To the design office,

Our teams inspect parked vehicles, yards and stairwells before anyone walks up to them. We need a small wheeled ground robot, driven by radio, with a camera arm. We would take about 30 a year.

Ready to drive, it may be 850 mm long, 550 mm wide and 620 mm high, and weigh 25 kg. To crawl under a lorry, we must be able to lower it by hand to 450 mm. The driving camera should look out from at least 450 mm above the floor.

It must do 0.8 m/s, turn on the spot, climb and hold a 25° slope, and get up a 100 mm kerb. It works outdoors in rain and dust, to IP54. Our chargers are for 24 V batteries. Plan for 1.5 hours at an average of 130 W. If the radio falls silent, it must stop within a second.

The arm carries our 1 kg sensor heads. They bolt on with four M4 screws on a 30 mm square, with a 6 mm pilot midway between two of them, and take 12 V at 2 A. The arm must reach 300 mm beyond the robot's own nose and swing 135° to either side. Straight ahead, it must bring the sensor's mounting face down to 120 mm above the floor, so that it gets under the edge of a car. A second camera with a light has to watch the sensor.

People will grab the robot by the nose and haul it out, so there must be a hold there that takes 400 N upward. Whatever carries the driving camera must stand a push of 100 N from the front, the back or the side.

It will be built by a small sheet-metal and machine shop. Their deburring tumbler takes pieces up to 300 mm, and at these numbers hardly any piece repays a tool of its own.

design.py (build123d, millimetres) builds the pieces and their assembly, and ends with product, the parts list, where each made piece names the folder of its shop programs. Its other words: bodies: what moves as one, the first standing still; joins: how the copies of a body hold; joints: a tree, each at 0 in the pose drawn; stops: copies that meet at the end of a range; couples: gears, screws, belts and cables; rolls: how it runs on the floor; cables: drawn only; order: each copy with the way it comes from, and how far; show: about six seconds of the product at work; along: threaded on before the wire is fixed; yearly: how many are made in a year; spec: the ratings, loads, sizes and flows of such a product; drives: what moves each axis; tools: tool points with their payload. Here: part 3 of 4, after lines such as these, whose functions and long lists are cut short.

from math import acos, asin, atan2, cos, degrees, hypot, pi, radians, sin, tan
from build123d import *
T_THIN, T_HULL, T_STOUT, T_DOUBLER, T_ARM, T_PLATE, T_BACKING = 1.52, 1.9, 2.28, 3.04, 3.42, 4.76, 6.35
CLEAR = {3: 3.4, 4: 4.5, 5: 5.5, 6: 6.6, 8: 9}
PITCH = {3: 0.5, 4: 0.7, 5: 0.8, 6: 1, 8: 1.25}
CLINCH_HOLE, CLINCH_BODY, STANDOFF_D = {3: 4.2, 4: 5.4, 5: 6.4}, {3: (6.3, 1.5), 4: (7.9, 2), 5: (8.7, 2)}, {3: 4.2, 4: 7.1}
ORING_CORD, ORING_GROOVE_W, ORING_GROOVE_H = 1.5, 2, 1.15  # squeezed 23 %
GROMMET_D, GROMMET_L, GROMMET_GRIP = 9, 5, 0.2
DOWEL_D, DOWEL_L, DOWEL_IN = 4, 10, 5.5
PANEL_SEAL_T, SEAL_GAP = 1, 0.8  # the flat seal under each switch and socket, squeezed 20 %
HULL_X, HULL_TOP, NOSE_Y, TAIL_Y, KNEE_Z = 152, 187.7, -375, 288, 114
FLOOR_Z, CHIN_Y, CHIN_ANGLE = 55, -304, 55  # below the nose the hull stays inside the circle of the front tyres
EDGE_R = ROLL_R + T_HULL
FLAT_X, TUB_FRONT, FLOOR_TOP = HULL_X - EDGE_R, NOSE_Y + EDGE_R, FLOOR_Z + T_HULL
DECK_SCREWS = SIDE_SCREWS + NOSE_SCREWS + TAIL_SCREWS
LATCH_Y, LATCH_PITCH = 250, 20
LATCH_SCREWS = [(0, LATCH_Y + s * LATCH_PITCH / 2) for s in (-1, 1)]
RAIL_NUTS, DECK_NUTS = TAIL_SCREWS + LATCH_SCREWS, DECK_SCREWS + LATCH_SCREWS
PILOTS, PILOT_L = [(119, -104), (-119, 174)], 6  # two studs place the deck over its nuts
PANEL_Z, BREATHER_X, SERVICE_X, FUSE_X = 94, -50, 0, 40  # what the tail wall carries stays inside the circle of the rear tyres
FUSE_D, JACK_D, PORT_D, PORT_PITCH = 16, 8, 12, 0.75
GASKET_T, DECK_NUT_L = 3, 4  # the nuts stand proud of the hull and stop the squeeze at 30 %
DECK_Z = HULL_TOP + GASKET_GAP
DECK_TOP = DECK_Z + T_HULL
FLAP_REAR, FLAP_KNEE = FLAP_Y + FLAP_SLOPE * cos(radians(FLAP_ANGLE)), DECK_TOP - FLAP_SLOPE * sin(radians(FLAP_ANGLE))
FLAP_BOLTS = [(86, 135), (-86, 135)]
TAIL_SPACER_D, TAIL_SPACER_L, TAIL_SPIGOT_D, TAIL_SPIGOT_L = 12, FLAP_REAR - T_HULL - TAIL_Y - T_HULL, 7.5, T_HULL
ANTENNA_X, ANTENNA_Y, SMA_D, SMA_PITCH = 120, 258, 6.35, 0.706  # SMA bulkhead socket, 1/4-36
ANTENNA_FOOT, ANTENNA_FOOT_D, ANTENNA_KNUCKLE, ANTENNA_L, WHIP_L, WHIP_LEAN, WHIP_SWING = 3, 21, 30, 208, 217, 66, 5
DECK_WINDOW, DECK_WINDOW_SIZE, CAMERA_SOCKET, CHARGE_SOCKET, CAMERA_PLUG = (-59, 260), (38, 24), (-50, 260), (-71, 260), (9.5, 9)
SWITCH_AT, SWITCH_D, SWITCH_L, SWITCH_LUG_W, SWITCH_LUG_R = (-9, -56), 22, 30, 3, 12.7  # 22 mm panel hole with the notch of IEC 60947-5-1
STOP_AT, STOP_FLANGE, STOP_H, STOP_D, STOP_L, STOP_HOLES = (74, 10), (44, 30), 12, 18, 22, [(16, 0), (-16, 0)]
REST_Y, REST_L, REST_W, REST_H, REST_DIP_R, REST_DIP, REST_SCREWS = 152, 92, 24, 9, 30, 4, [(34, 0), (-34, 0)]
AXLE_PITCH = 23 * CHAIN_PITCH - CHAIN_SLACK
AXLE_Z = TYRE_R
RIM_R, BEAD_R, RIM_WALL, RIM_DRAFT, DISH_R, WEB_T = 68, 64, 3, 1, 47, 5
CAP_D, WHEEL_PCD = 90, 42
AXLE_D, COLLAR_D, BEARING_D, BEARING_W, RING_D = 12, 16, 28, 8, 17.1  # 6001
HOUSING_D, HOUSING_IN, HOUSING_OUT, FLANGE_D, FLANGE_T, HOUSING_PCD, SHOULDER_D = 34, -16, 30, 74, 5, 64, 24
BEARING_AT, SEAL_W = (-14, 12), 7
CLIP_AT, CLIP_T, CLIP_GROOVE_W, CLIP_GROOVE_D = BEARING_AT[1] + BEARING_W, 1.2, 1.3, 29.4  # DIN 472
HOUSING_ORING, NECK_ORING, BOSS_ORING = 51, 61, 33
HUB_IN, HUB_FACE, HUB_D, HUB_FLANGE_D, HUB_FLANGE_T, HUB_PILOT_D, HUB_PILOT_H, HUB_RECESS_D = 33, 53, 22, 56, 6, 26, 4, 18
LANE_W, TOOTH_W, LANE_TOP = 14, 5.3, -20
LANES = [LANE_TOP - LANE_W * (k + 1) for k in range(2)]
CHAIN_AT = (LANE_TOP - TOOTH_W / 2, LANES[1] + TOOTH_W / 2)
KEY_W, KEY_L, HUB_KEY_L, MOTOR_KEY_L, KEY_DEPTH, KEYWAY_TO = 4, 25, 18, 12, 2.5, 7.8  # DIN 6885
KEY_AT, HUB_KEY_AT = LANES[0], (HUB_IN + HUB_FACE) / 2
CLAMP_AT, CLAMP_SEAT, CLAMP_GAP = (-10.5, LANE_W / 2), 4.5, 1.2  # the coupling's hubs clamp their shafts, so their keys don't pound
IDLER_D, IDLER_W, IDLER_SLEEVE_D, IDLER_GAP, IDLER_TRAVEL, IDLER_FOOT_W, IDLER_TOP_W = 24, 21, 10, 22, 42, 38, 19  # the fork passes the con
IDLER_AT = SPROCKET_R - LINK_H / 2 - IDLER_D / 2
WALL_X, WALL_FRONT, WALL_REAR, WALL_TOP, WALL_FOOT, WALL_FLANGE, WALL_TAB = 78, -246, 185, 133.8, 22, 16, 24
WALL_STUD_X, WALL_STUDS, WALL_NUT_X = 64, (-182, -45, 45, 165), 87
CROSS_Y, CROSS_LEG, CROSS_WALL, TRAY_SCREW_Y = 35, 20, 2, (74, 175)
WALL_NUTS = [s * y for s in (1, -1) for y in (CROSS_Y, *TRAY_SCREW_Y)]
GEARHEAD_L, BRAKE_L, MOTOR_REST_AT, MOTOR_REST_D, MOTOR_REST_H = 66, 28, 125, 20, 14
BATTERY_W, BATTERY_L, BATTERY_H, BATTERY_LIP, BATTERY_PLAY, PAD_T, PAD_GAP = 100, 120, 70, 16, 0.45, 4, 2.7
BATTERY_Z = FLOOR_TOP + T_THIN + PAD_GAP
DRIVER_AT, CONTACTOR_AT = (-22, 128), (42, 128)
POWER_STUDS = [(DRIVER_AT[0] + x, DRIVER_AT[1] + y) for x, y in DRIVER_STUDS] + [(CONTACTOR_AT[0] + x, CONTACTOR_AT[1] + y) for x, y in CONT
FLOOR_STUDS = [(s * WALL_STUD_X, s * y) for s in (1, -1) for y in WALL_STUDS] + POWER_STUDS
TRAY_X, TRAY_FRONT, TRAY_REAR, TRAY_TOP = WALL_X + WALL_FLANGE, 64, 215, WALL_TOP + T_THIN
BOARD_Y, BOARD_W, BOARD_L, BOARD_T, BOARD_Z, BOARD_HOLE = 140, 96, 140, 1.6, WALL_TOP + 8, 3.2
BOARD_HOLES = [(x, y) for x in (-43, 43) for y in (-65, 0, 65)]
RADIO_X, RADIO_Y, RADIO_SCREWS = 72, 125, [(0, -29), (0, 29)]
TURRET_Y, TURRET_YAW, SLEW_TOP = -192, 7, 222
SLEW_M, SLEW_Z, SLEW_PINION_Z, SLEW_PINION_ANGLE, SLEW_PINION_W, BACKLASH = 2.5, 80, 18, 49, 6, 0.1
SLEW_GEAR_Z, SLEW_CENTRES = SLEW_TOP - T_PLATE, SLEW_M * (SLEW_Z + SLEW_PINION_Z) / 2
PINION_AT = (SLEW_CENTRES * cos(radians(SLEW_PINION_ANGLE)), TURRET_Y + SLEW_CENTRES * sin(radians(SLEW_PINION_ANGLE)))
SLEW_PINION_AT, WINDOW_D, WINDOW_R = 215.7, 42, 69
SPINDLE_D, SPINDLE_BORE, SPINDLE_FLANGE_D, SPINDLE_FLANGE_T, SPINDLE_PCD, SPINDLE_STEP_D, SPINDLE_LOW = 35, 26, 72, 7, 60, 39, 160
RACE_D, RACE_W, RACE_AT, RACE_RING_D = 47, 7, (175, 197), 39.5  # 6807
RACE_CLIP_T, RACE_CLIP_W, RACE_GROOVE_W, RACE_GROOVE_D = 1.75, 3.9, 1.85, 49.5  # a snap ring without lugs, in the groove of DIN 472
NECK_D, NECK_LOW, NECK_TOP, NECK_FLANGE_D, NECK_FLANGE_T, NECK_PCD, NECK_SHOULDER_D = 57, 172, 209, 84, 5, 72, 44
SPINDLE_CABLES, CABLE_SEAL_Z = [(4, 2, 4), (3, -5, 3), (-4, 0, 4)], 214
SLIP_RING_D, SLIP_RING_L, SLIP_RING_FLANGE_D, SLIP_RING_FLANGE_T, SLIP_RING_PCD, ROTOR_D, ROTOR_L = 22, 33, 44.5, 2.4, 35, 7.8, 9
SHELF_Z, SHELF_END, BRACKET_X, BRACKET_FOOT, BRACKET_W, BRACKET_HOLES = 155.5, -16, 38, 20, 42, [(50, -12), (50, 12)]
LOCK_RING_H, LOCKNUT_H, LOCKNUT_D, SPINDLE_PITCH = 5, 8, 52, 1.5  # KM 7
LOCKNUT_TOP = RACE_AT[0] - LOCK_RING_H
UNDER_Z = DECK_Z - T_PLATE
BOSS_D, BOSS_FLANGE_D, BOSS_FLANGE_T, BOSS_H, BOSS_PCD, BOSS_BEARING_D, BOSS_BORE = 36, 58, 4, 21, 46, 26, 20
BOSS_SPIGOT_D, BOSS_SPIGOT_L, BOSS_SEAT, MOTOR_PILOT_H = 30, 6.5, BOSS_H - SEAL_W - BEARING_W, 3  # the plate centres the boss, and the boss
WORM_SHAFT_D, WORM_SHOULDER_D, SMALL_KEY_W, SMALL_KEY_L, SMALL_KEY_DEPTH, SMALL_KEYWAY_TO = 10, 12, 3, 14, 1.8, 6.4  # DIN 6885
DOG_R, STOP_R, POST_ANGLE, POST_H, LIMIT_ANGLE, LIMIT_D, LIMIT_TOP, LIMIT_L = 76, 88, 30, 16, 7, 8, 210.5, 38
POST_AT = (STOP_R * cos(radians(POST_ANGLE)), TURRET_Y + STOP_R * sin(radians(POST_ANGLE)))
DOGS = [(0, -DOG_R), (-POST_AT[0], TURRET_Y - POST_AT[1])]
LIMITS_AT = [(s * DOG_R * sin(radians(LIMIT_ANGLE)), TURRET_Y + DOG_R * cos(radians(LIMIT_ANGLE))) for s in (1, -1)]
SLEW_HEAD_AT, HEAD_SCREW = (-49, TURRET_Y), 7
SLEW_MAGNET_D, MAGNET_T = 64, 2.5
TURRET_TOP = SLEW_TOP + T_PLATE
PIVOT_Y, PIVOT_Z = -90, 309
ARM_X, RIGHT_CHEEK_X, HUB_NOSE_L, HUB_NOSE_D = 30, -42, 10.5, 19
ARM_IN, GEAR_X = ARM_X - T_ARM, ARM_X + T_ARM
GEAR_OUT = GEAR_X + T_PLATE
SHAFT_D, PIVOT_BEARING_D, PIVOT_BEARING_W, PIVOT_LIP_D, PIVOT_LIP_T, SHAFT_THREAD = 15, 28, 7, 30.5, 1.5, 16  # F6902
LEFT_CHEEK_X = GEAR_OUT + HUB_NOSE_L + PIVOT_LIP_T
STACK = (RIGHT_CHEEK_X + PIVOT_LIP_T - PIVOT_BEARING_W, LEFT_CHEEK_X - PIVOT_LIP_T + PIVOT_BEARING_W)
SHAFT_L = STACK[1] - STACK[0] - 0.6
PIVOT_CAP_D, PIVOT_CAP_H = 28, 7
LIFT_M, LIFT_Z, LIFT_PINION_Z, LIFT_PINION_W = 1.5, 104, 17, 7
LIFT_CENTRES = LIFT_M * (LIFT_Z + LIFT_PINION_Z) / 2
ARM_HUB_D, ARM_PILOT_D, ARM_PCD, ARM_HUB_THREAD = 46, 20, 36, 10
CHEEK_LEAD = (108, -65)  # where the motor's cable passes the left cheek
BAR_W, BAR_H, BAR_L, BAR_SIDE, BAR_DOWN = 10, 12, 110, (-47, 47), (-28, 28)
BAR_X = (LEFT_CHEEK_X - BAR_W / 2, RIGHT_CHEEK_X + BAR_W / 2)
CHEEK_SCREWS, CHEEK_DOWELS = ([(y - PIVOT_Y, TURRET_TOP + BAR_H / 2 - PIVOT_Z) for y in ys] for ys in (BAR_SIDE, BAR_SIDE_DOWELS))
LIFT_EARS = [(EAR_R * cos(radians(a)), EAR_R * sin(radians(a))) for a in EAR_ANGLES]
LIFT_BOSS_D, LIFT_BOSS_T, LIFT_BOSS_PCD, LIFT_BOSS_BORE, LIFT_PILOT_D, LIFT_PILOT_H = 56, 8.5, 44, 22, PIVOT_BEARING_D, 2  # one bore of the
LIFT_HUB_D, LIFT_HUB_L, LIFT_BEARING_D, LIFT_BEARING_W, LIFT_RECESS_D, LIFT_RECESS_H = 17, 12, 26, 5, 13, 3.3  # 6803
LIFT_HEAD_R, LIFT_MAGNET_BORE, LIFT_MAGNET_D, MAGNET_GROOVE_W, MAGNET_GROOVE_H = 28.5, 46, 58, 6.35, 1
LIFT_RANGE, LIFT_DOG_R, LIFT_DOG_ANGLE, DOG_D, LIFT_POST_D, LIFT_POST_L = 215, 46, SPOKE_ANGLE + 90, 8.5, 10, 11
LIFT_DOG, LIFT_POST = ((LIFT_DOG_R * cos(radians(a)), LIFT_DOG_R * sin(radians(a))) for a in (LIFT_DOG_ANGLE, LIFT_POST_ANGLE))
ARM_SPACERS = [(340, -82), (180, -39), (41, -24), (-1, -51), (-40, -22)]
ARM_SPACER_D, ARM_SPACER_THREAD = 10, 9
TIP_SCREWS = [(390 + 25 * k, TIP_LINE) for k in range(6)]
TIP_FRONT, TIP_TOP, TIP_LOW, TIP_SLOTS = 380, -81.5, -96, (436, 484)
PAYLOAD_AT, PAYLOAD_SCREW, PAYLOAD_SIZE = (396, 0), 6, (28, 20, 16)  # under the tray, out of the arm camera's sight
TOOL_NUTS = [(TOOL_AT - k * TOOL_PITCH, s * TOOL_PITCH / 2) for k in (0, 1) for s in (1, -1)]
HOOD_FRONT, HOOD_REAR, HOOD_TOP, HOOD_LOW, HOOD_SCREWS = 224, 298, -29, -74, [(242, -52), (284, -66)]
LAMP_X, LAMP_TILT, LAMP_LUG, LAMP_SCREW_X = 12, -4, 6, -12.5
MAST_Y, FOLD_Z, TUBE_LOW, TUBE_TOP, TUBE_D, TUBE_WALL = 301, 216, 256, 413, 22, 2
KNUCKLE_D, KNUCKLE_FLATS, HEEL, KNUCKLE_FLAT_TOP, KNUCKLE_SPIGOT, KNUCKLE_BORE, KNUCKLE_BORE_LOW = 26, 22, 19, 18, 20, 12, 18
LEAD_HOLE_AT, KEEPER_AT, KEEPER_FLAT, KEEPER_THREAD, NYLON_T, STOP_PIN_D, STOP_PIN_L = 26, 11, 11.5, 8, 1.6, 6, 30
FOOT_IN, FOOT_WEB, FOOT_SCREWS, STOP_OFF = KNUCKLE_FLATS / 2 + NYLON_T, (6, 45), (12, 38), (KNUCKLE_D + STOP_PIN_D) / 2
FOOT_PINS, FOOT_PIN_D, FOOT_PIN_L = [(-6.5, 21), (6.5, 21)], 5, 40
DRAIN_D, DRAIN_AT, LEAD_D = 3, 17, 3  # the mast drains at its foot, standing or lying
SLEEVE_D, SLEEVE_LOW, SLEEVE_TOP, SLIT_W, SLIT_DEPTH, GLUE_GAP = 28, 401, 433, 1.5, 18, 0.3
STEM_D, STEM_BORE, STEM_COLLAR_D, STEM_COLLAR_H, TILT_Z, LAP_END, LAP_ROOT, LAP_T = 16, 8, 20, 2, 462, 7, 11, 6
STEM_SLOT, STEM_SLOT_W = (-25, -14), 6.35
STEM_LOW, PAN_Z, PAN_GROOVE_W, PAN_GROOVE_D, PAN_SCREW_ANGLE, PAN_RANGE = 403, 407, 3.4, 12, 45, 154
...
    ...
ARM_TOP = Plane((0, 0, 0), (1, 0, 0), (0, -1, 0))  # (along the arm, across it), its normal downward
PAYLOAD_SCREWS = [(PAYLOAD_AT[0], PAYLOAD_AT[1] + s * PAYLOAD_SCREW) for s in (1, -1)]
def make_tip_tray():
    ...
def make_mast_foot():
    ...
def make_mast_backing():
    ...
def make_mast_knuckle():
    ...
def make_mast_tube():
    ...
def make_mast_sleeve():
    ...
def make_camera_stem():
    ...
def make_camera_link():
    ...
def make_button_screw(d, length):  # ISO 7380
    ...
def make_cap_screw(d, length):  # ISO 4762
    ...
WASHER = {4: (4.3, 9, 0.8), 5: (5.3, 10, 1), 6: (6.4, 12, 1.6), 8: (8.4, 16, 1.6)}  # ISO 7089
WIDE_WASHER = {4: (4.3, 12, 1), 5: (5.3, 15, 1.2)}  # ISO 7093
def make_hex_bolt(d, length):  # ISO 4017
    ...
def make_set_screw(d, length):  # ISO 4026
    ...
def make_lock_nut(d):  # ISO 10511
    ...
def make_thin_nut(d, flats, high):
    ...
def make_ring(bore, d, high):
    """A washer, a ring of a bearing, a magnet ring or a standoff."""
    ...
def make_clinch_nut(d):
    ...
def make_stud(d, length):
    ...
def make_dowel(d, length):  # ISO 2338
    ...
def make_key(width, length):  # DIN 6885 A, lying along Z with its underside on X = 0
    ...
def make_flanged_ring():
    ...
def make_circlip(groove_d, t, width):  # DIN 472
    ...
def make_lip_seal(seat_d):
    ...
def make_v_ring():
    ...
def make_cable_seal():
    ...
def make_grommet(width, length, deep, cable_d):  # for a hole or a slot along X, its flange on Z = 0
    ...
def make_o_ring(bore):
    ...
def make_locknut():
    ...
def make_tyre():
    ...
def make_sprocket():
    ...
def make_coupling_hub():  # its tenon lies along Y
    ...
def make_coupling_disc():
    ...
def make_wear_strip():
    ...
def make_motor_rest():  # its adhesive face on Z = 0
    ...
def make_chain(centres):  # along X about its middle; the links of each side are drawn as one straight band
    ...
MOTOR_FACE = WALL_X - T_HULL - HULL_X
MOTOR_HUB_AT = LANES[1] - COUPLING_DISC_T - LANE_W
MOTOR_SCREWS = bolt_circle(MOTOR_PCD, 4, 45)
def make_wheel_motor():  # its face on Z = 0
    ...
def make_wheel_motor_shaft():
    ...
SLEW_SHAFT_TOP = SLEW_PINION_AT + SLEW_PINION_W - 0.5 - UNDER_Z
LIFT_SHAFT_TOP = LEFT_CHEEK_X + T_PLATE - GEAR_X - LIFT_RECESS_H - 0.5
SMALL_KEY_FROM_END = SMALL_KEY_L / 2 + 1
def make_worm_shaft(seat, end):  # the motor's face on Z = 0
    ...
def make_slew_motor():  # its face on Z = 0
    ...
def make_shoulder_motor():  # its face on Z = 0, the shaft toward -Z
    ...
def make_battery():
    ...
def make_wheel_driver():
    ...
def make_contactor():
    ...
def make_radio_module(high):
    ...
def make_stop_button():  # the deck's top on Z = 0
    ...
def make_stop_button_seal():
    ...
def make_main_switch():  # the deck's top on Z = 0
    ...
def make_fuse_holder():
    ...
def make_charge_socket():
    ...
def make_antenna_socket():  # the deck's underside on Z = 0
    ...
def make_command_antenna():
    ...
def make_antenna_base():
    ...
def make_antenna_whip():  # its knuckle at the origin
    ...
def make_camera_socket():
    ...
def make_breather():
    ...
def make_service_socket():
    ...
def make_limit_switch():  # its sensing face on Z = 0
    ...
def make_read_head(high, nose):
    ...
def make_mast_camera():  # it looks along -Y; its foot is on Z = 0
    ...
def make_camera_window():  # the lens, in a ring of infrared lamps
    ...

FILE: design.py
def make_slip_ring():  # its flange's face on Z = 0
    with BuildPart() as p:
        rods(ORIGIN, SLIP_RING_D, -SLIP_RING_L, 0)
        rods(ORIGIN, SLIP_RING_FLANGE_D, -SLIP_RING_FLANGE_T, 0)
        holes(ORIGIN, ROTOR_D + 0.1, -ROTOR_L)
        holes(SLIP_RING_SCREWS, CLEAR[3])
    return p.part


def make_hose_clamp():
    with BuildPart() as p:
        rods(ORIGIN, SLEEVE_D + 1.4, 0, 9)
        rods([(SLEEVE_D / 2 + 4, 4.5)], 8, -8, 8, Plane.YZ)
        rods([(SLEEVE_D / 2 + 4, 4.5)], 6, 8, 14, Plane.YZ)
        holes(ORIGIN, SLEEVE_D)
    return p.part


BAIL_RUN, BAIL_RISE = MAST_Y - KEEPER_FLAT - 7 - LATCH_Y, FOLD_Z + KEEPER_AT + 3 - DECK_TOP - LATCH_PIN
BAIL_L, BAIL_ANGLE = hypot(BAIL_RUN, BAIL_RISE), degrees(atan2(BAIL_RISE, BAIL_RUN))


def make_latch_base():
    with BuildPart() as p:
        extrude(outline([(-7, -16, 3), (7, -16, 3), (7, 16, 3), (-7, 16, 3)]), 1.5)
        extrude(outline([(-4, 0), (4, 0), (4, LATCH_PIN + 4, 4), (-4, LATCH_PIN + 4, 4)], Plane.YZ), 7, both=True)
        holes([(0, LATCH_PIN)], BAIL_D + 0.1, plane=Plane.YZ)
        slotted(shifted(LATCH_SCREWS, (0, -LATCH_Y)), CLEAR[4], 2)
    return p.part


def make_latch_bail():  # its pivot on X, its bow along +Y
    x = 7.2 + BAIL_D / 2
    with BuildPart() as p:
        rods([(0, 0), (BAIL_L, 0)], BAIL_D, -x - BAIL_D / 2, x + BAIL_D / 2, Plane.YZ)
        rods([(-x, 0), (x, 0)], BAIL_D - 0.1, -BAIL_L, 0, FRONT)
    return p.part


def make_latch_keeper():  # on the knuckle's front, which lies on Y = 0; the bail rests at Z = 3
    along, up = Vector(cos(radians(BAIL_ANGLE)), sin(radians(BAIL_ANGLE))), Vector(-sin(radians(BAIL_ANGLE)), cos(radians(BAIL_ANGLE)))
    r, seat = BAIL_D / 2, Vector(-7, 3)
    hook = [seat + along * a + up * b for a, b in ((r + 1, -r), (-r - 0.3, -r), (-r - 0.3, 4), (-r - 1.5, 4), (-r - 1.5 - RAMP_H / tan(radians(RAMP_ANGLE)), 4 - RAMP_H))]
    with BuildPart() as p:
        block((-6, 6), (-1.5, 0), (-8, 6.8))
        for s in (1, -1):
            extrude(outline([(0, 5), *((v.X, v.Y) for v in hook), (0, -8)], Plane.YZ.offset(s * 5.25)), 0.75, both=True)
        holes([(0, -3)], CLEAR[4], plane=FRONT)
    return p.part


def make_arm_camera():  # it looks toward the arm's tip
    half = ARM_IN - T_THIN
    with BuildPart() as p:
        extrude(outline([(236, -70, 3), (290, -72, 3), (290, HOOD_TOP - 5, 3), (236, HOOD_TOP - 9, 3)]), half, both=True)
        rods([(-48, 0)], 18, 290, 297, Plane.YZ)
        holes(HOOD_SCREWS, 4, half - 9)
        holes(HOOD_SCREWS, 4, end=9 - half)
    return p.part


def make_arm_lamp():  # its clamp on Z; it shines along +X
    with BuildPart() as p:
        barrel = [(0, -14), (9, -14), (9, -4), (10, -4), (10, 38), (11, 40), (11, 58), (9, 58), (9, 56), (0, 56)]
        add(Plane((0, 27, 0), (0, 0, 1), (1, 0, 0)).location * Solid.revolve(outline(barrel, Plane.XZ), 360, Axis.Z))
        extrude(outline([(-10, -10, 10), (10, -10, 10), (10, 20), (-10, 20)]), 5, both=True)
        block((LAMP_SCREW_X - 3.5, 0), (-LAMP_LUG, LAMP_LUG), (-5, 5))
        block((LAMP_SCREW_X - 4, 0), (-0.5, 0.5), (-5, 5), Mode.SUBTRACT)
        holes(ORIGIN, ARM_SPACER_D)
        holes([(LAMP_SCREW_X, 0)], CLEAR[3], 0, LAMP_LUG, FRONT)
        holes([(LAMP_SCREW_X, 0)], 3, -LAMP_LUG, 0, FRONT)
    return p.part


def make_payload_socket():  # its foot on Z = 0, its mouth toward +X
    length, width, high = PAYLOAD_SIZE
    with BuildPart() as p:
        extrude(rounded((length, width), 2), high)
        holes([(0, high / 2)], 12, length / 2 - 5, plane=Plane.YZ)
        holes([(0, -PAYLOAD_SCREW), (0, PAYLOAD_SCREW)], 3, end=7)
    return p.part


# ---------------------------------------------------------------- places
UP, DOWN, AHEAD, BACK, LEFT, RIGHT = (0, 0, 1), (0, 0, -1), (0, -1, 0), (0, 1, 0), (1, 0, 0), (-1, 0, 0)
FLIP = Rot(180, 0, 0)
SIDES = {"left": 1, "right": -1}
WHEELS = [f"{side} {end} wheel" for side in SIDES for end in ("front", "middle", "rear")]
AXLES = [facing((s * HULL_X, y, z), (s, 0, 0), UP) for s in SIDES.values() for y, z in AXLES_YZ]
MOTOR_AXLES, ORING_Z = (0, 5), ORING_GROOVE_H - ORING_CORD / 2  # one motor drives the left front axle, the other the right rear
MOTORS = [AXLES[k] * Pos(0, 0, MOTOR_FACE) for k in MOTOR_AXLES]
MOTOR_SHAFTS = [AXLES[k] * Rot(0, 0, 90) for k in MOTOR_AXLES]

LANE_PIECES = [("Sprocket", "Coupling hub"), ("Sprocket", "Sprocket"), ("Lane spacer", "Sprocket")]  # from the motor's end of a side to its far end
LANE_PIECES += LANE_PIECES[::-1]
CHAINS = [facing((s * (HULL_X + at), s * (lane - 0.5) * AXLE_PITCH, AXLE_Z), (-s, 0, 0), (0, -s, 0)) for s in SIDES.values() for lane, at in enumerate(CHAIN_AT)]
IDLERS = [at * Pos(0, IDLER_AT) * turn for at, turn in zip(CHAINS, 2 * (FLIP, Location()))]  # each bolt points at the other lane, so its nut has room
IDLER_FACES = [at * side * Pos(0, 0, IDLER_GAP / 2 + T_HULL) for at in IDLERS for side in (Location(), FLIP)]
PANEL = facing((0, TAIL_Y + T_HULL, PANEL_Z), BACK, LEFT)
TURRET = Pos(0, TURRET_Y) * Rot(0, 0, TURRET_YAW)
SLEW_PINION = Pos(*PINION_AT) * Rot(0, 0, mesh_angle(SLEW_Z, SLEW_PINION_Z, TURRET_YAW, SLEW_PINION_ANGLE))
PIVOT = TURRET * Pos(0, PIVOT_Y, PIVOT_Z) * Plane.YZ.location
LIFT = PIVOT * Pos(LIFT_CENTRES, 0)
LIFT_PINION = LIFT * Rot(0, 0, mesh_angle(LIFT_Z, LIFT_PINION_Z, 0, 0))
LAMP = PIVOT * Pos(*ARM_SPACERS[1], LAMP_X) * Rot(0, 0, LAMP_TILT)
FOLD = Pos(0, MAST_Y, FOLD_Z)
LINK = Pos(0, MAST_Y, TILT_Z) * Rot(CAMERA_TILT, 0, 0)
ANTENNA_Z = DECK_TOP + ANTENNA_FOOT
WHIP_BASE = Pos(*ANTENNAS[0], ANTENNA_Z) * Rot(0, 0, -WHIP_SWING)
SHELF = Pos(0, TURRET_Y, SHELF_Z)
LIFT_BOSS = LIFT * Pos(0, 0, LEFT_CHEEK_X) * FLIP
WORM_SHAFTS = [(SLEW_PINION * Pos(0, 0, UNDER_Z), SLEW_SHAFT_TOP), (LIFT_PINION * Pos(0, 0, LEFT_CHEEK_X + T_PLATE) * FLIP, LIFT_SHAFT_TOP)]


def upright(spots, z, frame=Location()):
    return [frame * Pos(x, y, z) for x, y in spots]


def hanging(spots, z, frame=Location()):
    return [frame * Pos(x, y, z) * FLIP for x, y in spots]


def both_sides(spots, z, inward=False):
    """Places on the arm, left and right, that point away from its middle, or toward it."""
    return (hanging if inward else upright)(spots, z, PIVOT) + (upright if inward else hanging)(spots, -z, PIVOT)


def lanes_of(name):
    """The axles and lanes that hold a piece."""
    return [(k, lane) for k, names in enumerate(LANE_PIECES) for lane in (0, 1) if names[lane] == name]


def in_lanes(name):
    """Its places; the two pieces on an axle stand back to back."""
    return [AXLES[k] * Pos(0, 0, LANES[0]) * Rot(180 * lane, 0, 0) for k, lane in lanes_of(name)]


COUPLING_HUBS = in_lanes("Coupling hub") + [shaft * Pos(0, 0, MOTOR_HUB_AT) for shaft in MOTOR_SHAFTS]
BUMPER_BOLTS = upright(BUMPER_TOP_BOLTS, HULL_TOP + T_ARM) + upright(BUMPER_LOW_BOLTS, T_ARM - NOSE_Y, FRONT.location)
TAIL_BOLTS = hanging(FLAP_BOLTS, -FLAP_REAR, FRONT.location)
SHAFT_ENDS = [PIVOT * Pos(0, 0, STACK[1]), PIVOT * Pos(0, 0, STACK[0]) * FLIP]
PIVOT_BEARINGS = [end * Pos(0, 0, -PIVOT_BEARING_W) for end in SHAFT_ENDS]
SHAFT_WASHERS = [axle * Pos(0, 0, LANES[1]) * FLIP for axle in AXLES] + [axle * Pos(0, 0, HUB_FACE) for axle in AXLES]
PINION_WASHERS = [SLEW_PINION * Pos(0, 0, SLEW_PINION_AT + SLEW_PINION_W), LIFT_PINION * Pos(0, 0, GEAR_X + LIFT_RECESS_H) * FLIP]
BAR_DOWELS = upright(CHEEK_DOWELS, LEFT_CHEEK_X - DOWEL_IN, PIVOT) + hanging(CHEEK_DOWELS, RIGHT_CHEEK_X + DOWEL_IN, PIVOT) + hanging(TURRET_DOWELS, TURRET_TOP + DOWEL_IN, TURRET)
DOG_SEATS = hanging(DOGS, SLEW_GEAR_Z, TURRET) + upright([LIFT_DOG], GEAR_OUT, PIVOT)
PORTS = [PANEL * Pos(BREATHER_X, 0), PANEL * Pos(SERVICE_X, 0), Pos(*CAMERA_SOCKET, HULL_TOP)]

if __name__ == "__main__":
    spacer = {name: make_spacer(name) for name in SPACERS if name != "Lane spacer"}
    lengths = {3: (5, 6, 8, 10, 12), 4: (6, 8, 10, 12, 18, 20), 5: (10, 12, 14, 16)}
    button = {(d, length): make_button_screw(d, length) for d in lengths for length in lengths[d]}
    washer = {d: make_ring(*size) for d, size in WASHER.items()}
    wide_washer = {d: make_ring(*size) for d, size in WIDE_WASHER.items()}
    lock_nut = {d: make_lock_nut(d) for d in (3, 4, 5, 6)}
    clinch = {d: make_clinch_nut(d) for d in CLINCH_HOLE}
    ball_corner, chain_wall, pad, cross_member, stud, standoff = make_ball_corner(), make_chain_wall(), make_battery_pad(), make_cross_member(), make_stud(4, 10), make_ring(3, STANDOFF_D[3], 8)
    axle, housing, seal, o_ring, circlip = make_axle(), make_axle_housing(), make_lip_seal(BEARING_D), make_o_ring(HOUSING_ORING), make_circlip(CLIP_GROOVE_D, CLIP_T, 2.6)
    inner_ring, outer_ring = make_ring(AXLE_D, RING_D, BEARING_W), make_ring(RING_D + 0.2, BEARING_D, BEARING_W)
    hub, rim, tyre, hub_cap, sprocket, lane_spacer = make_wheel_hub(), make_rim(), make_tyre(), make_hub_cap(), make_sprocket(), make_lane_spacer()
    key, motor_key, small_key, chain = make_key(KEY_W, KEY_L), make_key(KEY_W, MOTOR_KEY_L), make_key(SMALL_KEY_W, SMALL_KEY_L), make_chain(AXLE_PITCH)
    motor, motor_shaft, motor_rest, coupling_hub, coupling_disc = make_wheel_motor(), make_wheel_motor_shaft(), make_motor_rest(), make_coupling_hub(), make_coupling_disc()
    idler_cheek, wear_strip, limit_switch, tail_spacer, clamp_screw = make_idler_cheek(), make_wear_strip(), make_limit_switch(), make_tail_spacer(), make_cap_screw(4, 12)
    deck_nut, pilot, dowel, foot_pin = make_ring(4, STANDOFF_D[4], DECK_NUT_L), make_stud(DOWEL_D, PILOT_L), make_dowel(DOWEL_D, DOWEL_L), make_dowel(FOOT_PIN_D, FOOT_PIN_L)
    race_inner, race_outer = make_ring(SPINDLE_D, RACE_RING_D, RACE_W), make_ring(RACE_RING_D + 0.2, RACE_D, RACE_W)
    pivot_inner, pivot_outer, pivot_cap = make_ring(SHAFT_D, HUB_NOSE_D + 0.4, PIVOT_BEARING_W), make_flanged_ring(), make_pivot_cap()
    foot_bar, arm_plate, arm_spacer, antenna_socket = make_foot_bar(), make_arm_plate(), make_arm_spacer(), make_antenna_socket()
    bumper_bolt, idler_screw, tail_bolt, pivot_bolt, bar_screw = make_hex_bolt(5, 10), make_hex_bolt(5, 35), make_hex_bolt(5, 40), make_hex_bolt(8, 20), make_cap_screw(4, 16)
    antenna_nut, fine_nut = make_ring(SMA_D, ANTENNA_FOOT_D, ANTENNA_FOOT), make_thin_nut(8, 13, 4)
    doubler, hub_key, dog, port_nut = make_axle_doubler(), make_key(KEY_W, HUB_KEY_L), make_cap_screw(5, 6), make_thin_nut(PORT_D, 16, 3)
    panel_seal = {d: Pos(0, 0, (SEAL_GAP - PANEL_SEAL_T) / 2) * make_ring(d - 0.2, d + 4, PANEL_SEAL_T) for d in (SWITCH_D, FUSE_D, PORT_D, JACK_D)}
    assembly = Compound(children=[
        Location() * make_hull_tub(),  # Hull tub-1
        Location() * make_nose_wall(),  # Nose wall-1
        *[Pos(s * FLAT_X, TUB_FRONT, HULL_TOP - EDGE_R) * Rot(0, 0, turn) * ball_corner for s, turn in ((1, -90), (-1, 180))],  # Ball corner
        Location() * make_chin_plate(),  # Chin plate-1
        FRONT.offset(-TAIL_Y - T_HULL).location * make_tail_wall(),  # Tail wall-1
        Pos(0, 0, HULL_TOP - T_HULL) * make_tail_rail(),  # Tail rail-1
        Pos(0, 0, FLOOR_TOP) * make_battery_tray(),  # Battery tray-1
        *[at * Pos(0, 0, z) * idler_cheek for at in CHAINS for z in (IDLER_GAP / 2, -IDLER_GAP / 2 - T_HULL)],  # Idler cheek
        *[at * deck_nut for at in upright(DECK_NUTS, HULL_TOP - T_HULL)],  # Deck nut
        *[at * pilot for at in upright(PILOTS, HULL_TOP - T_HULL)],  # Deck pilot
        *[at * Pos(0, 0, -T_ARM - T_HULL) * FLIP * clinch[5] for at in BUMPER_BOLTS],  # Bumper nut
        *[at * clinch[5] for at in upright(FLAP_BOLTS, -TAIL_Y, FRONT.location)],  # Tail nut
        *[at * stud for at in upright(FLOOR_STUDS, FLOOR_Z)],  # Floor stud
        Pos(0, 0, HULL_TOP) * make_deck_gasket(),  # Deck gasket-1
        Location() * make_deck(),  # Deck-1
        *[at * button[4, 6] for at in upright(DECK_SCREWS, DECK_TOP)],  # Deck screw
        *[at * Pos(0, 0, -T_HULL - TAIL_SPACER_L) * tail_spacer for at in TAIL_BOLTS],  # Tail spacer
        *[at * washer[5] for at in BUMPER_BOLTS + TAIL_BOLTS],  # Hull washer
        *[at * Pos(0, 0, WASHER[5][2]) * tail_bolt for at in TAIL_BOLTS],  # Tail bolt
        Location() * make_bumper(),  # Bumper-1
        *[at * Pos(0, 0, WASHER[5][2]) * bumper_bolt for at in BUMPER_BOLTS],  # Bumper bolt
        Pos(0, REST_Y, DECK_TOP) * make_arm_rest(),  # Arm rest-1
        *[at * button[4, 10] for at in hanging(shifted(REST_SCREWS, (0, REST_Y)), DECK_Z)],  # Rest screw
        *[at * housing for at in AXLES],  # Axle housing
        *[at * Pos(0, 0, ORING_Z) * o_ring for at in AXLES],  # Housing O-ring
        *[at * Pos(0, 0, -T_HULL - T_DOUBLER) * doubler for at in AXLES],  # Axle doubler
        *[spot * clinch[5] for at in AXLES for spot in hanging(bolt_circle(HOUSING_PCD, 4, 45), -T_HULL - T_DOUBLER, at)],  # Doubler nut
        *[spot * button[5, 14] for at in AXLES for spot in upright(bolt_circle(HOUSING_PCD, 4, 45), FLANGE_T, at)],  # Housing screw
        *[at * Pos(0, 0, z) * outer_ring for at in AXLES for z in BEARING_AT],  # Axle bearing outer
        *[at * Pos(0, 0, z) * inner_ring for at in AXLES for z in BEARING_AT],  # Axle bearing inner
        *[at * Pos(0, 0, BEARING_AT[0] + BEARING_W) * spacer["Outer spacer"] for at in AXLES],  # Outer spacer
        *[at * Pos(0, 0, BEARING_AT[0] + BEARING_W) * spacer["Inner spacer"] for at in AXLES],  # Inner spacer
        *[at * Pos(0, 0, CLIP_AT) * circlip for at in AXLES],  # Axle circlip
        *[at * Pos(0, 0, HOUSING_OUT - SEAL_W) * seal for at in AXLES],  # Axle seal
        *[at * axle for at in AXLES],  # Axle
        *[at * Pos(0, 0, LANE_TOP) * spacer["Axle collar"] for at in AXLES],  # Axle collar
        *[at * lane_spacer for at in in_lanes("Lane spacer")],  # Lane spacer
        *[at * sprocket for at in in_lanes("Sprocket")],  # Sprocket
        *[at * coupling_hub for at in COUPLING_HUBS],  # Coupling hub
        *[at * FRONT.location * Pos(*CLAMP_AT, CLAMP_SEAT) * clamp_screw for at in COUPLING_HUBS],  # Coupling screw
        *[at * Pos(0, 0, LANE_W) * coupling_disc for at in in_lanes("Coupling hub")],  # Coupling disc
        *[at * Pos(AXLE_D / 2 - KEY_DEPTH, 0, KEY_AT) * key for at in AXLES],  # Sprocket key
        *[at * Pos(AXLE_D / 2 - KEY_DEPTH, 0, MOTOR_HUB_AT + LANE_W / 2) * motor_key for at in MOTOR_SHAFTS],  # Motor key
        *[at * Pos(AXLE_D / 2 - KEY_DEPTH, 0, HUB_KEY_AT) * hub_key for at in AXLES],  # Hub key
        *[at * wide_washer[5] for at in SHAFT_WASHERS],  # Shaft washer
        *[at * Pos(0, 0, WIDE_WASHER[5][2]) * button[5, 12] for at in SHAFT_WASHERS],  # Shaft screw
        *[at * chain for at in CHAINS],  # Long chain
        *[at * Pos(0, FLOOR_TOP - AXLE_Z) * wear_strip for at in CHAINS],  # Wear strip
        *[at * Pos(0, 0, -IDLER_W / 2) * spacer["Idler"] for at in IDLERS],  # Idler
        *[at * Pos(0, 0, -IDLER_GAP / 2) * spacer["Idler sleeve"] for at in IDLERS],  # Idler sleeve
        *[at * washer[5] for at in IDLER_FACES],  # Idler washer
        *[at * Pos(0, 0, WASHER[5][2]) * idler_screw for at in IDLER_FACES[::2]],  # Idler screw
        *[at * Pos(0, 0, WASHER[5][2]) * lock_nut[5] for at in IDLER_FACES[1::2]],  # Idler nut
        *[at * hub for at in AXLES],  # Wheel hub
        *[at * rim for at in AXLES],  # Rim
        *[at * tyre for at in AXLES],  # Tyre
        *[at * Pos(0, 0, HUB_FACE + WEB_T) * hub_cap for at in AXLES],  # Hub cap
        *[spot * button[5, 14] for at in AXLES for spot in upright(bolt_circle(WHEEL_PCD, 3), HUB_FACE + WEB_T + T_THIN, at)],  # Wheel screw
        *[Rot(0, 0, turn) * chain_wall for turn in (0, 180)],  # Chain wall
        *[at * clinch[4] for at in hanging([(s * WALL_NUT_X, y) for s in SIDES.values() for y in WALL_NUTS], WALL_TOP - T_HULL)],  # Wall nut
        *[at * lock_nut[4] for at in upright(FLOOR_STUDS[:-len(POWER_STUDS)], FLOOR_TOP + T_HULL) + upright(POWER_STUDS, FLOOR_TOP + 3)],  # Floor nut
        *[at * motor for at in MOTORS],  # Wheel motor
        *[at * Pos(0, 0, MOTOR_FACE) * motor_shaft for at in MOTOR_SHAFTS],  # Wheel motor shaft
        *[spot * button[4, 10] for at in MOTORS for spot in upright(MOTOR_SCREWS, T_HULL, at)],  # Motor screw
        *[at * facing((FLOOR_TOP - AXLE_Z, 0, -MOTOR_REST_AT), RIGHT) * motor_rest for at in MOTORS],  # Motor rest
        *[Pos(0, s * CROSS_Y, z) * pad for z in (BATTERY_Z - PAD_GAP, WALL_TOP - PAD_T) for s in (1, -1)],  # Battery pad
        Pos(0, 0, BATTERY_Z) * make_battery(),  # Battery-1
        *[Rot(0, 0, turn) * Pos(0, CROSS_Y - CROSS_LEG / 2, WALL_TOP) * cross_member for turn in (0, 180)],  # Cross member
        *[at * button[4, 6] for at in upright([(s * WALL_NUT_X, y) for y in (CROSS_Y, -CROSS_Y) for s in (1, -1)], WALL_TOP + CROSS_WALL) + upright(TRAY_SCREWS, TRAY_TOP)],  # Tray screw
        Pos(*DRIVER_AT, FLOOR_TOP) * make_wheel_driver(),  # Wheel driver-1
        Pos(*CONTACTOR_AT, FLOOR_TOP) * make_contactor(),  # Contactor-1
        PANEL * Pos(FUSE_X, 0) * panel_seal[FUSE_D],  # Fuse holder seal-1
        PANEL * Pos(FUSE_X, 0) * make_fuse_holder(),  # Fuse holder-1
        PANEL * Pos(FUSE_X, 0, -T_HULL) * FLIP * make_thin_nut(FUSE_D, 19, 3),  # Fuse holder nut-1
        *[at * panel_seal[PORT_D] for at in PORTS],  # Port seal
        PORTS[0] * make_breather(),  # Breather-1
        PORTS[1] * make_service_socket(),  # Service socket-1
        PORTS[2] * make_camera_socket(),  # Camera socket-1
        *[at * Pos(0, 0, -T_HULL) * FLIP * port_nut for at in PORTS],  # Port nut
        Pos(*CHARGE_SOCKET, HULL_TOP) * panel_seal[JACK_D],  # Charge socket seal-1
        Pos(*CHARGE_SOCKET, HULL_TOP) * make_charge_socket(),  # Charge socket-1
        Pos(*CHARGE_SOCKET, HULL_TOP - T_HULL) * FLIP * fine_nut,  # Fine nut-1
        Pos(0, 0, WALL_TOP) * make_electronics_tray(),  # Electronics tray-1
        *[at * standoff for at in upright(shifted(BOARD_HOLES, (0, BOARD_Y)), WALL_TOP)],  # Standoff
        *[at * clinch[3] for at in hanging(MODULE_SCREWS, WALL_TOP)],  # Module nut
        Pos(0, BOARD_Y, BOARD_Z) * make_control_board(),  # Control board-1
        *[at * button[3, 6] for at in upright(shifted(BOARD_HOLES, (0, BOARD_Y)), BOARD_Z + BOARD_T)],  # Board screw
        Pos(RADIO_X, RADIO_Y, TRAY_TOP) * make_radio_module(16),  # Video transmitter-1
        Pos(-RADIO_X, RADIO_Y, TRAY_TOP) * make_radio_module(14),  # Command radio-1
        *[at * button[3, 5] for at in upright(MODULE_SCREWS, TRAY_TOP + 2)],  # Module screw
        Pos(0, 0, UNDER_Z) * make_spindle_plate(),  # Spindle plate-1
        Pos(0, TURRET_Y) * make_spindle_housing(),  # Spindle housing-1
        Pos(0, TURRET_Y, DECK_TOP + ORING_Z) * make_o_ring(NECK_ORING),  # Spindle O-ring-1
        *[at * button[4, 12] for at in upright(NECK_SCREWS, DECK_TOP + NECK_FLANGE_T)],  # Spindle housing screw
        *[TURRET * Pos(0, 0, z) * race_outer for z in RACE_AT],  # Spindle bearing outer
        *[TURRET * Pos(0, 0, z) * race_inner for z in RACE_AT],  # Spindle bearing inner
        TURRET * Pos(0, 0, RACE_AT[0] + RACE_W) * spacer["Spindle outer spacer"],  # Spindle outer spacer-1
        TURRET * Pos(0, 0, RACE_AT[0] + RACE_W) * spacer["Spindle inner spacer"],  # Spindle inner spacer-1
        TURRET * Pos(0, 0, RACE_AT[1] + RACE_W) * make_circlip(RACE_GROOVE_D, RACE_CLIP_T, RACE_CLIP_W),  # Spindle circlip-1
        TURRET * Pos(0, 0, SLEW_GEAR_Z - SPINDLE_FLANGE_T - 7) * make_v_ring(),  # V-ring-1
        TURRET * make_spindle(),  # Spindle-1
        TURRET * Pos(0, 0, CABLE_SEAL_Z) * make_cable_seal(),  # Cable seal-1
        TURRET * Pos(0, 0, LOCKNUT_TOP) * spacer["Lock ring"],  # Lock ring-1
        TURRET * Pos(0, 0, LOCKNUT_TOP - LOCKNUT_H) * make_locknut(),  # Spindle locknut-1
        TURRET * Pos(0, 0, LOCKNUT_TOP - LOCKNUT_H + 1) * make_ring(LOCKNUT_D + 0.05, SLEW_MAGNET_D, MAGNET_T),  # Magnet ring-1
        Pos(0, TURRET_Y) * make_slip_ring_bracket(),  # Slip ring bracket-1
        *[at * button[4, 6] for at in hanging(BRACKET_SCREWS, UNDER_Z - T_THIN)],  # Bracket screw
        *[at * clinch[3] for at in upright(SLIP_RING_SCREWS, T_THIN, SHELF)],  # Slip ring nut
        SHELF * make_slip_ring(),  # Slip ring-1
        SHELF * Pos(0, 0, -ROTOR_L) * make_stud(ROTOR_D, 2 * ROTOR_L),  # Slip ring rotor-1
        *[at * button[3, 6] for at in hanging(SLIP_RING_SCREWS, -SLIP_RING_FLANGE_T, SHELF)],  # Slip ring screw
        SHELF * Pos(0, 0, ROTOR_L - 6) * make_ring(ROTOR_D - 0.3, SPINDLE_BORE + 0.6, 6),  # Rotor bush-1
        Pos(*SLEW_HEAD_AT, UNDER_Z) * FLIP * make_read_head(23, 16),  # Slew encoder-1
        *[at * button[3, 12] for at in upright(SLEW_HEAD_SCREWS, DECK_TOP)],  # Slew encoder screw
        *[at * limit_switch for at in upright(LIMITS_AT, LIMIT_TOP)],  # Limit switch
        *[at * fine_nut for at in upright(LIMITS_AT, DECK_TOP)],  # Fine nut
        Pos(*POST_AT, DECK_TOP) * spacer["Stop post"],  # Stop post-1
        Pos(*POST_AT, DECK_TOP + POST_H) * make_cap_screw(6, 30),  # Stop screw-1
        Pos(*POST_AT, UNDER_Z) * FLIP * lock_nut[6],  # Stop nut-1
        Pos(*PINION_AT, UNDER_Z) * make_slew_motor(),  # Slew motor-1
        WORM_SHAFTS[0][0] * make_worm_shaft(DECK_TOP + BOSS_SEAT - UNDER_Z, SLEW_SHAFT_TOP),  # Slew motor shaft-1
        Pos(*PINION_AT, DECK_TOP) * make_pinion_boss(),  # Pinion boss-1
        Pos(*PINION_AT, DECK_TOP + ORING_Z) * make_o_ring(BOSS_ORING),  # Boss O-ring-1
        *[at * button[4, 20] for at in upright(BOSS_SCREWS, DECK_TOP + BOSS_FLANGE_T)],  # Boss screw
        SLEW_PINION * Pos(0, 0, DECK_TOP + BOSS_SEAT) * make_ring(15.3, BOSS_BEARING_D, BEARING_W),  # Boss bearing outer-1
        SLEW_PINION * Pos(0, 0, DECK_TOP + BOSS_SEAT) * make_ring(WORM_SHAFT_D, 15.1, BEARING_W),  # Boss bearing inner-1
        SLEW_PINION * Pos(0, 0, SLEW_PINION_AT) * make_slew_pinion(),  # Slew pinion-1
        Pos(*PINION_AT, DECK_TOP + BOSS_H - SEAL_W) * make_lip_seal(BOSS_BEARING_D),  # Boss seal-1
        *[at * Pos(WORM_SHAFT_D / 2 - SMALL_KEY_DEPTH, 0, end - SMALL_KEY_FROM_END) * small_key for at, end in WORM_SHAFTS],  # Pinion key
        *[at * wide_washer[4] for at in PINION_WASHERS],  # Pinion washer
        *[at * Pos(0, 0, WIDE_WASHER[4][2]) * button[4, 8] for at in PINION_WASHERS],  # Pinion screw
        TURRET * Pos(0, 0, SLEW_GEAR_Z) * make_slew_gear(),  # Slew gear-1
        *[at * washer[5] for at in DOG_SEATS],  # Dog washer
        *[at * Pos(0, 0, WASHER[5][2]) * dog for at in DOG_SEATS[:2]],  # Slew dog
        DOG_SEATS[2] * Pos(0, 0, WASHER[5][2]) * dog,  # Shoulder dog-1
        TURRET * Pos(0, 0, SLEW_TOP) * make_turret_plate(),  # Turret plate-1
        *[at * button[5, 10] for at in upright(TURRET_SCREWS, TURRET_TOP, TURRET)],  # Turret screw
        *[at * button[5, 16] for at in upright(bolt_circle(SPINDLE_PCD, 6, 30), TURRET_TOP, TURRET)],  # Spindle screw
        *[TURRET * Pos(x, 0, TURRET_TOP + BAR_H / 2) * foot_bar for x in BAR_X],  # Foot bar
        *[at * bar_screw for at in upright([(x, y) for x in BAR_X for y in BAR_DOWN], TURRET_TOP + BAR_H, TURRET)],  # Bar screw
        *[at * dowel for at in BAR_DOWELS],  # Bar dowel
        PIVOT * Pos(0, 0, LEFT_CHEEK_X) * make_left_cheek(),  # Left cheek-1
        PIVOT * Pos(*CHEEK_LEAD, LEFT_CHEEK_X + T_PLATE) * make_grommet(GROMMET_D, GROMMET_D, GROMMET_L, 4),  # Grommet-1
        PIVOT * Pos(0, 0, RIGHT_CHEEK_X - T_PLATE) * make_right_cheek(),  # Right cheek-1
        *[at * button[4, 12] for at in upright(CHEEK_SCREWS, LEFT_CHEEK_X + T_PLATE, PIVOT) + hanging(CHEEK_SCREWS, RIGHT_CHEEK_X - T_PLATE, PIVOT)],  # Cheek screw
        *[at * pivot_outer for at in PIVOT_BEARINGS],  # Pivot bearing outer
        *[at * pivot_inner for at in PIVOT_BEARINGS],  # Pivot bearing inner

        PIVOT * Pos(LIFT_HEAD_R, 0, LEFT_CHEEK_X) * FLIP * make_read_head(10, 6),  # Shoulder encoder-1
        *[at * button[3, 10] for at in upright(LIFT_HEAD_SCREWS, LEFT_CHEEK_X + T_PLATE, PIVOT)],  # Shoulder encoder screw
        LIFT * Pos(0, 0, LEFT_CHEEK_X + T_PLATE) * make_shoulder_motor(),  # Shoulder motor-1
        WORM_SHAFTS[1][0] * make_worm_shaft(LEFT_CHEEK_X + T_PLATE - GEAR_X - LIFT_PINION_W - LIFT_HUB_L, LIFT_SHAFT_TOP),  # Shoulder motor shaft-1
        *[at * button[5, 12] for at in hanging(LIFT_EARS, LEFT_CHEEK_X, LIFT)],  # Ear screw
        LIFT_BOSS * make_shoulder_boss(),  # Shoulder boss-1
        *[at * button[4, 12] for at in upright(LIFT_BOSS_SCREWS, LEFT_CHEEK_X + T_PLATE, LIFT)],  # Shoulder boss screw
        LIFT_BOSS * Pos(0, 0, LIFT_BOSS_T - LIFT_BEARING_W) * make_ring(LIFT_HUB_D + 3.1, LIFT_BEARING_D, LIFT_BEARING_W),  # Pinion bearing outer-1
        LIFT_BOSS * Pos(0, 0, LIFT_BOSS_T - LIFT_BEARING_W) * make_ring(LIFT_HUB_D, LIFT_HUB_D + 2.9, LIFT_BEARING_W),  # Pinion bearing inner-1
        PIVOT * Pos(*LIFT_POST, LEFT_CHEEK_X - LIFT_POST_L) * make_shoulder_post(),  # Shoulder post-1
        PIVOT * Pos(*LIFT_POST, LEFT_CHEEK_X + T_PLATE) * button[5, 14],  # Post screw-1
        LIFT_PINION * Pos(0, 0, GEAR_X) * make_shoulder_pinion(),  # Shoulder pinion-1
        PIVOT * make_arm_hub(),  # Arm hub-1
        *[PIVOT * Pos(0, 0, z) * arm_plate for z in (ARM_IN, -ARM_X)],  # Arm plate
        PIVOT * Pos(0, 0, ARM_X) * make_gear_ring(),  # Gear ring-1
        PIVOT * Pos(0, 0, GEAR_X) * make_shoulder_gear(),  # Shoulder gear-1
        PIVOT * Pos(0, 0, GEAR_OUT - MAGNET_GROOVE_H) * make_ring(LIFT_MAGNET_BORE + 0.05, LIFT_MAGNET_D, MAGNET_T),  # Shoulder magnet ring-1
        *[at * button[4, 20] for at in upright(bolt_circle(ARM_PCD, 6), GEAR_OUT, PIVOT)],  # Gear screw
        *[at * button[4, 12] for at in hanging(bolt_circle(ARM_PCD, 3), -ARM_X, PIVOT)],  # Arm hub screw
        *[at * arm_spacer for at in upright(ARM_SPACERS, -ARM_IN, PIVOT)],  # Arm spacer
        *[at * button[4, 10] for at in both_sides(ARM_SPACERS, ARM_X)],  # Arm screw
        PIVOT * make_arm_hood(),  # Arm hood-1
        PIVOT * make_arm_camera(),  # Arm camera-1
        *[at * button[4, 12] for at in both_sides(HOOD_SCREWS, ARM_X)],  # Hood screw
        LAMP * make_arm_lamp(),  # Arm lamp-1
        LAMP * facing((LAMP_SCREW_X, -LAMP_LUG, 0), AHEAD) * button[3, 12],  # Lamp screw-1
        PIVOT * make_tip_tray(),  # Tip tray-1
        *[at * button[3, 10] for at in both_sides(TIP_SCREWS, ARM_X)],  # Tip screw
        *[at * lock_nut[3] for at in both_sides(TIP_SCREWS, ARM_IN - T_THIN, inward=True)],  # Tip nut
        PIVOT * ARM_TOP.location * Pos(*PAYLOAD_AT, T_THIN - TIP_TOP) * make_payload_socket(),  # Payload socket-1
        *[at * button[3, 8] for at in hanging(PAYLOAD_SCREWS, -TIP_TOP, PIVOT * ARM_TOP.location)],  # Payload screw
        *[at * clinch[4] for at in upright(TOOL_NUTS, T_THIN - TIP_TOP, PIVOT * ARM_TOP.location)],  # Tool nut
        PIVOT * Pos(0, 0, (sum(STACK) - SHAFT_L) / 2) * make_shoulder_shaft(),  # Shoulder shaft-1
        *[at * pivot_cap for at in SHAFT_ENDS],  # Pivot cap
        *[at * Pos(0, 0, PIVOT_CAP_H) * washer[8] for at in SHAFT_ENDS],  # Pivot washer
        *[at * Pos(0, 0, PIVOT_CAP_H + WASHER[8][2]) * pivot_bolt for at in SHAFT_ENDS],  # Pivot bolt
        Pos(*SWITCH_AT, DECK_TOP) * panel_seal[SWITCH_D],  # Main switch seal-1
        Pos(*SWITCH_AT, DECK_TOP) * make_main_switch(),  # Main switch-1
        Pos(*SWITCH_AT, DECK_Z) * FLIP * make_thin_nut(SWITCH_D, 27, 4),  # Main switch nut-1
        Pos(*STOP_AT, DECK_TOP + (SEAL_GAP - PANEL_SEAL_T) / 2) * make_stop_button_seal(),  # Stop button seal-1
        Pos(*STOP_AT, DECK_TOP) * make_stop_button(),  # Stop button-1
        *[at * button[4, 20] for at in upright(STOP_SCREWS, DECK_TOP + STOP_H)],  # Stop button screw
        *[at * lock_nut[4] for at in hanging(STOP_SCREWS, DECK_Z)],  # Stop button nut
        *[at * antenna_socket for at in upright(ANTENNAS, DECK_Z)],  # Antenna socket
        *[at * antenna_nut for at in upright(ANTENNAS, DECK_TOP)],  # Antenna nut
        WHIP_BASE * make_antenna_base(),  # Video antenna base-1
        WHIP_BASE * Pos(0, 0, ANTENNA_KNUCKLE) * Rot(0, -WHIP_LEAN, 0) * make_antenna_whip(),  # Video antenna whip-1
        Pos(*ANTENNAS[1], ANTENNA_Z) * make_command_antenna(),  # Command antenna-1
        FLAP.location * make_mast_foot(),  # Mast foot-1
        *[at * button[5, 10] for at in upright([(0, s) for s in FOOT_SCREWS], T_STOUT, FLAP.location)],  # Foot screw
        FLAP.location * Pos(0, 0, -T_HULL - T_BACKING) * make_mast_backing(),  # Mast backing-1
        *[at * foot_pin for at in upright(FOOT_PINS, -T_HULL - T_BACKING, FLAP.location)],  # Foot pin
        FOLD * facing((-FOOT_IN - T_STOUT, 0, 0), RIGHT) * make_hex_bolt(6, 40),  # Fold bolt-1
        FOLD * facing((FOOT_IN + T_STOUT, 0, 0), LEFT) * lock_nut[6],  # Fold nut-1
        *[FOLD * facing((s * KNUCKLE_FLATS / 2, 0, 0), (s, 0, 0)) * washer[6] for s in SIDES.values()],  # Friction washer
        FOLD * facing((-STOP_PIN_L / 2, STOP_OFF, -STOP_OFF), LEFT) * make_stud(STOP_PIN_D, STOP_PIN_L),  # Mast stop-1
        FOLD * make_mast_knuckle(),  # Mast knuckle-1
        Pos(0, MAST_Y, TUBE_LOW) * make_mast_tube(),  # Mast tube-1
        FOLD * facing((-KNUCKLE_D / 2, 0, LEAD_HOLE_AT), RIGHT) * make_grommet(GROMMET_D, GROMMET_D, GROMMET_L, LEAD_D),  # Mast grommet-1
        Pos(0, MAST_Y, SLEEVE_LOW) * Rot(0, 0, -PAN_SCREW_ANGLE) * make_mast_sleeve(),  # Mast sleeve-1
        Pos(0, MAST_Y, SLEEVE_TOP - 10) * make_hose_clamp(),  # Hose clamp-1
        Pos(0, MAST_Y, TILT_Z) * make_camera_stem(),  # Camera stem-1
        facing((-STEM_D / 2, MAST_Y, TILT_Z + sum(STEM_SLOT) / 2), RIGHT, UP) * make_grommet(STEM_SLOT_W, STEM_SLOT[1] - STEM_SLOT[0], 3, LEAD_D),  # Oval grommet-1
        facing((PAN_GROOVE_D / 2 + 0.2 + 8, MAST_Y, PAN_Z), LEFT) * make_set_screw(3, 8),  # Pan screw-1
        facing((0.3 - STEM_D / 2, MAST_Y, PAN_Z), RIGHT) * make_set_screw(3, 4),  # Pan stop-1
        LINK * make_camera_link(),  # Camera link-1
        LINK * facing((-LAP_T, 0, 0), RIGHT) * make_ring(4.3, 9, 0.5),  # Wave washer-1
        LINK * facing((-LAP_T - 0.5, 0, 0), RIGHT) * button[4, 18],  # Tilt screw-1
        LINK * facing((LAP_T, 0, 0), LEFT) * lock_nut[4],  # Tilt nut-1
        LINK * Pos(0, 0, LINK_L - CAMERA_NUT_H) * make_ring(STUD_D, STEM_D, CAMERA_NUT_H),  # Camera nut-1
        LINK * Pos(0, 0, LINK_L) * make_mast_camera(),  # Mast camera-1
        LINK * facing((0, -33, LINK_L + CAMERA_BOSS), AHEAD) * make_camera_window(),  # Camera window-1
        Pos(0, LATCH_Y, DECK_TOP) * make_latch_base(),  # Latch base-1
        *[at * button[4, 8] for at in upright(LATCH_SCREWS, DECK_TOP + 1.5)],  # Latch screw
        Pos(0, LATCH_Y, DECK_TOP + LATCH_PIN) * Rot(BAIL_ANGLE, 0, 0) * make_latch_bail(),  # Latch bail-1
        FOLD * Pos(0, -KEEPER_FLAT, KEEPER_AT) * make_latch_keeper(),  # Latch keeper-1
        FOLD * facing((0, -KEEPER_FLAT - 1.5, KEEPER_AT - 3), AHEAD) * button[4, 8],  # Keeper screw-1
    ])


# ---------------------------------------------------------------- product
def n(name, *numbers):
    """The names of copies: n("Rim", 1, 2), or n("Rim", range(1, 7))."""
    return [f"{name}-{k}" for number in numbers or (1,) for k in (number if isinstance(number, range) else (number,))]


def first(name, count, skip=0):
    return n(name, range(skip + 1, skip + count + 1))


def ones(*names):
    return [f"{name}-1" for name in names]


def spot(frame, *point):
    return [round(v, 3) for v in (frame * Pos(*point)).position]


def way(frame, *direction):
    return [round(v, 5) for v in (frame * Pos(*direction)).position - frame.position]


def thread(d, start, end, male=False, pitch=None):
    return {"male": male, "d": d, "pitch": pitch or PITCH[d], "from": list(start), "to": list(end)}


def threads(spots, d, start, end, male=False, pitch=None):
    return [thread(d, (x, y, start), (x, y, end), male, pitch) for x, y in spots]


def made(material, finish, *names):
    return {name: {"folder": name.lower().replace(" ", "_"), "material": material, "finish": finish} for name in names}


def standard(what, *names, finish="stainless steel"):
    return {name: {"bought": what, "finish": finish} for name in names}


def unit(what, finish, material, grams, tapped_holes=None, **more):
    return {"bought": what, "finish": finish, "material": material, "grams": grams, **({"threads": tapped_holes} if tapped_holes else {}), **more}


OLIVE, BLACK, BRIGHT, PLASTIC, STEEL = "#363a22 paint", "#17181a paint", "aluminium", "black plastic", "steel"
SHEET, BAR = "aluminium 5052-H32", "aluminium 6061-T6"
WHEEL_MOTOR = "planetary gear motor 24 V 100 W, 0.14 Nm at 7000 rpm, three stages of 71:1, 100 rpm, 7 Nm, with encoder and spring-applied brake 6 W"
SLEW_MOTOR = "self-locking worm gear motor 24 V 15 W, 23 rpm, 1.5 Nm, with slip clutch set to 3.5 Nm"
SHOULDER_MOTOR = "self-locking worm gear motor 24 V 20 W, 18 rpm, 2.3 Nm, sealed, with slip clutch set to 3.3 Nm"
MAST_CAMERA, WHIP, LATCH = "bullet camera 12 V 3 W with infrared lamps and sun hood", "hinged video antenna 1.2 GHz, SMA, friction knuckle", "spring-loaded wire bail latch, 2000 N"
SLIP_RING = "flanged capsule slip ring 22 mm, 18 ways of 2 A"

pieces = {
    **made(SHEET, OLIVE, "Hull tub", "Nose wall", "Chin plate", "Tail wall", "Tail rail", "Battery tray", "Idler cheek", "Deck", "Bumper", "Hub cap", "Tip tray"),
    **made("structural steel S355", OLIVE, "Mast foot"),
    **made(SHEET, "#48553c paint", "Arm hood"),
    **made(SHEET, BRIGHT, "Axle doubler", "Chain wall", "Electronics tray", "Slip ring bracket"),
    **made(BAR, OLIVE, "Ball corner", "Turret plate", "Left cheek", "Right cheek", "Arm plate", "Mast tube", "Mast sleeve", "Mast backing"),
    **made("aluminium 7075-T6", OLIVE, "Camera link"),
    **made("stainless steel 303", OLIVE, "Camera stem"),
    **made("stainless steel 303", "stainless steel", "Idler sleeve", "Shoulder post"),
    **made(BAR, "#18191b anodised aluminium", "Axle housing", "Wheel hub", "Spindle housing", "Pinion boss", "Shoulder boss", "Foot bar", "Arm hub", "Gear ring", "Stop post", "Tail spacer"),
    **made(BAR, BRIGHT, "Inner spacer", "Outer spacer", "Axle collar", "Lane spacer", "Spindle inner spacer", "Spindle outer spacer", "Lock ring", "Spindle plate", "Arm spacer", "Pivot cap", "Mast knuckle"),
    **made("aluminium 6063-T6", BRIGHT, "Cross member"),
    **made("aluminium 7075-T6", "#34372a anodised aluminium", "Slew gear", "Shoulder gear", "Spindle", "Shoulder shaft"),
    **made("stainless steel 420", "stainless steel", "Axle"),
    **made("steel C45", "blackened steel", "Slew pinion", "Shoulder pinion"),
    **made("acetal (POM)", "white plastic", "Idler"),
    **made("acetal (POM)", PLASTIC, "Arm rest"),
    **made("PA6", "#2a2c30 plastic", "Rim"),
    **made("foam", "black rubber", "Deck gasket", "Battery pad"),
    **made("FR4", "green", "Control board"),
    **standard("CLINCH M3", "Module nut", "Slip ring nut"),
    **standard("CLINCH M4", "Wall nut", "Tool nut"),
    **standard("CLINCH M5", "Bumper nut", "Tail nut", "Doubler nut"),
    **standard("STUD M4x10", "Floor stud"),
    **standard("STUD M4x6", "Deck pilot"),
    **standard("STANDOFF M3x8", "Standoff"),
    **standard("STANDOFF M4x4", "Deck nut"),
    **standard("ISO2338 4x10", "Bar dowel"),
    **standard("ISO2338 5x40", "Foot pin"),
    **standard("ISO7380 M3x5", "Module screw"),
    **standard("ISO7380 M3x6", "Board screw", "Slip ring screw"),
    **standard("ISO7380 M3x8", "Payload screw"),
    **standard("ISO7380 M3x10", "Tip screw", "Shoulder encoder screw"),
    **standard("ISO7380 M3x12", "Slew encoder screw", "Lamp screw"),
    **standard("ISO7380 M4x6", "Deck screw", "Tray screw", "Bracket screw"),
    **standard("ISO7380 M4x8", "Latch screw", "Pinion screw", "Keeper screw"),
    **standard("ISO7380 M4x10", "Motor screw", "Rest screw", "Arm screw"),
    **standard("ISO7380 M4x12", "Spindle housing screw", "Cheek screw", "Arm hub screw", "Hood screw", "Shoulder boss screw"),
    **standard("ISO7380 M4x18", "Tilt screw"),
    **standard("ISO7380 M4x20", "Boss screw", "Gear screw", "Stop button screw"),
    **standard("ISO7380 M5x10", "Turret screw", "Foot screw"),
    **standard("ISO7380 M5x12", "Ear screw", "Shaft screw"),
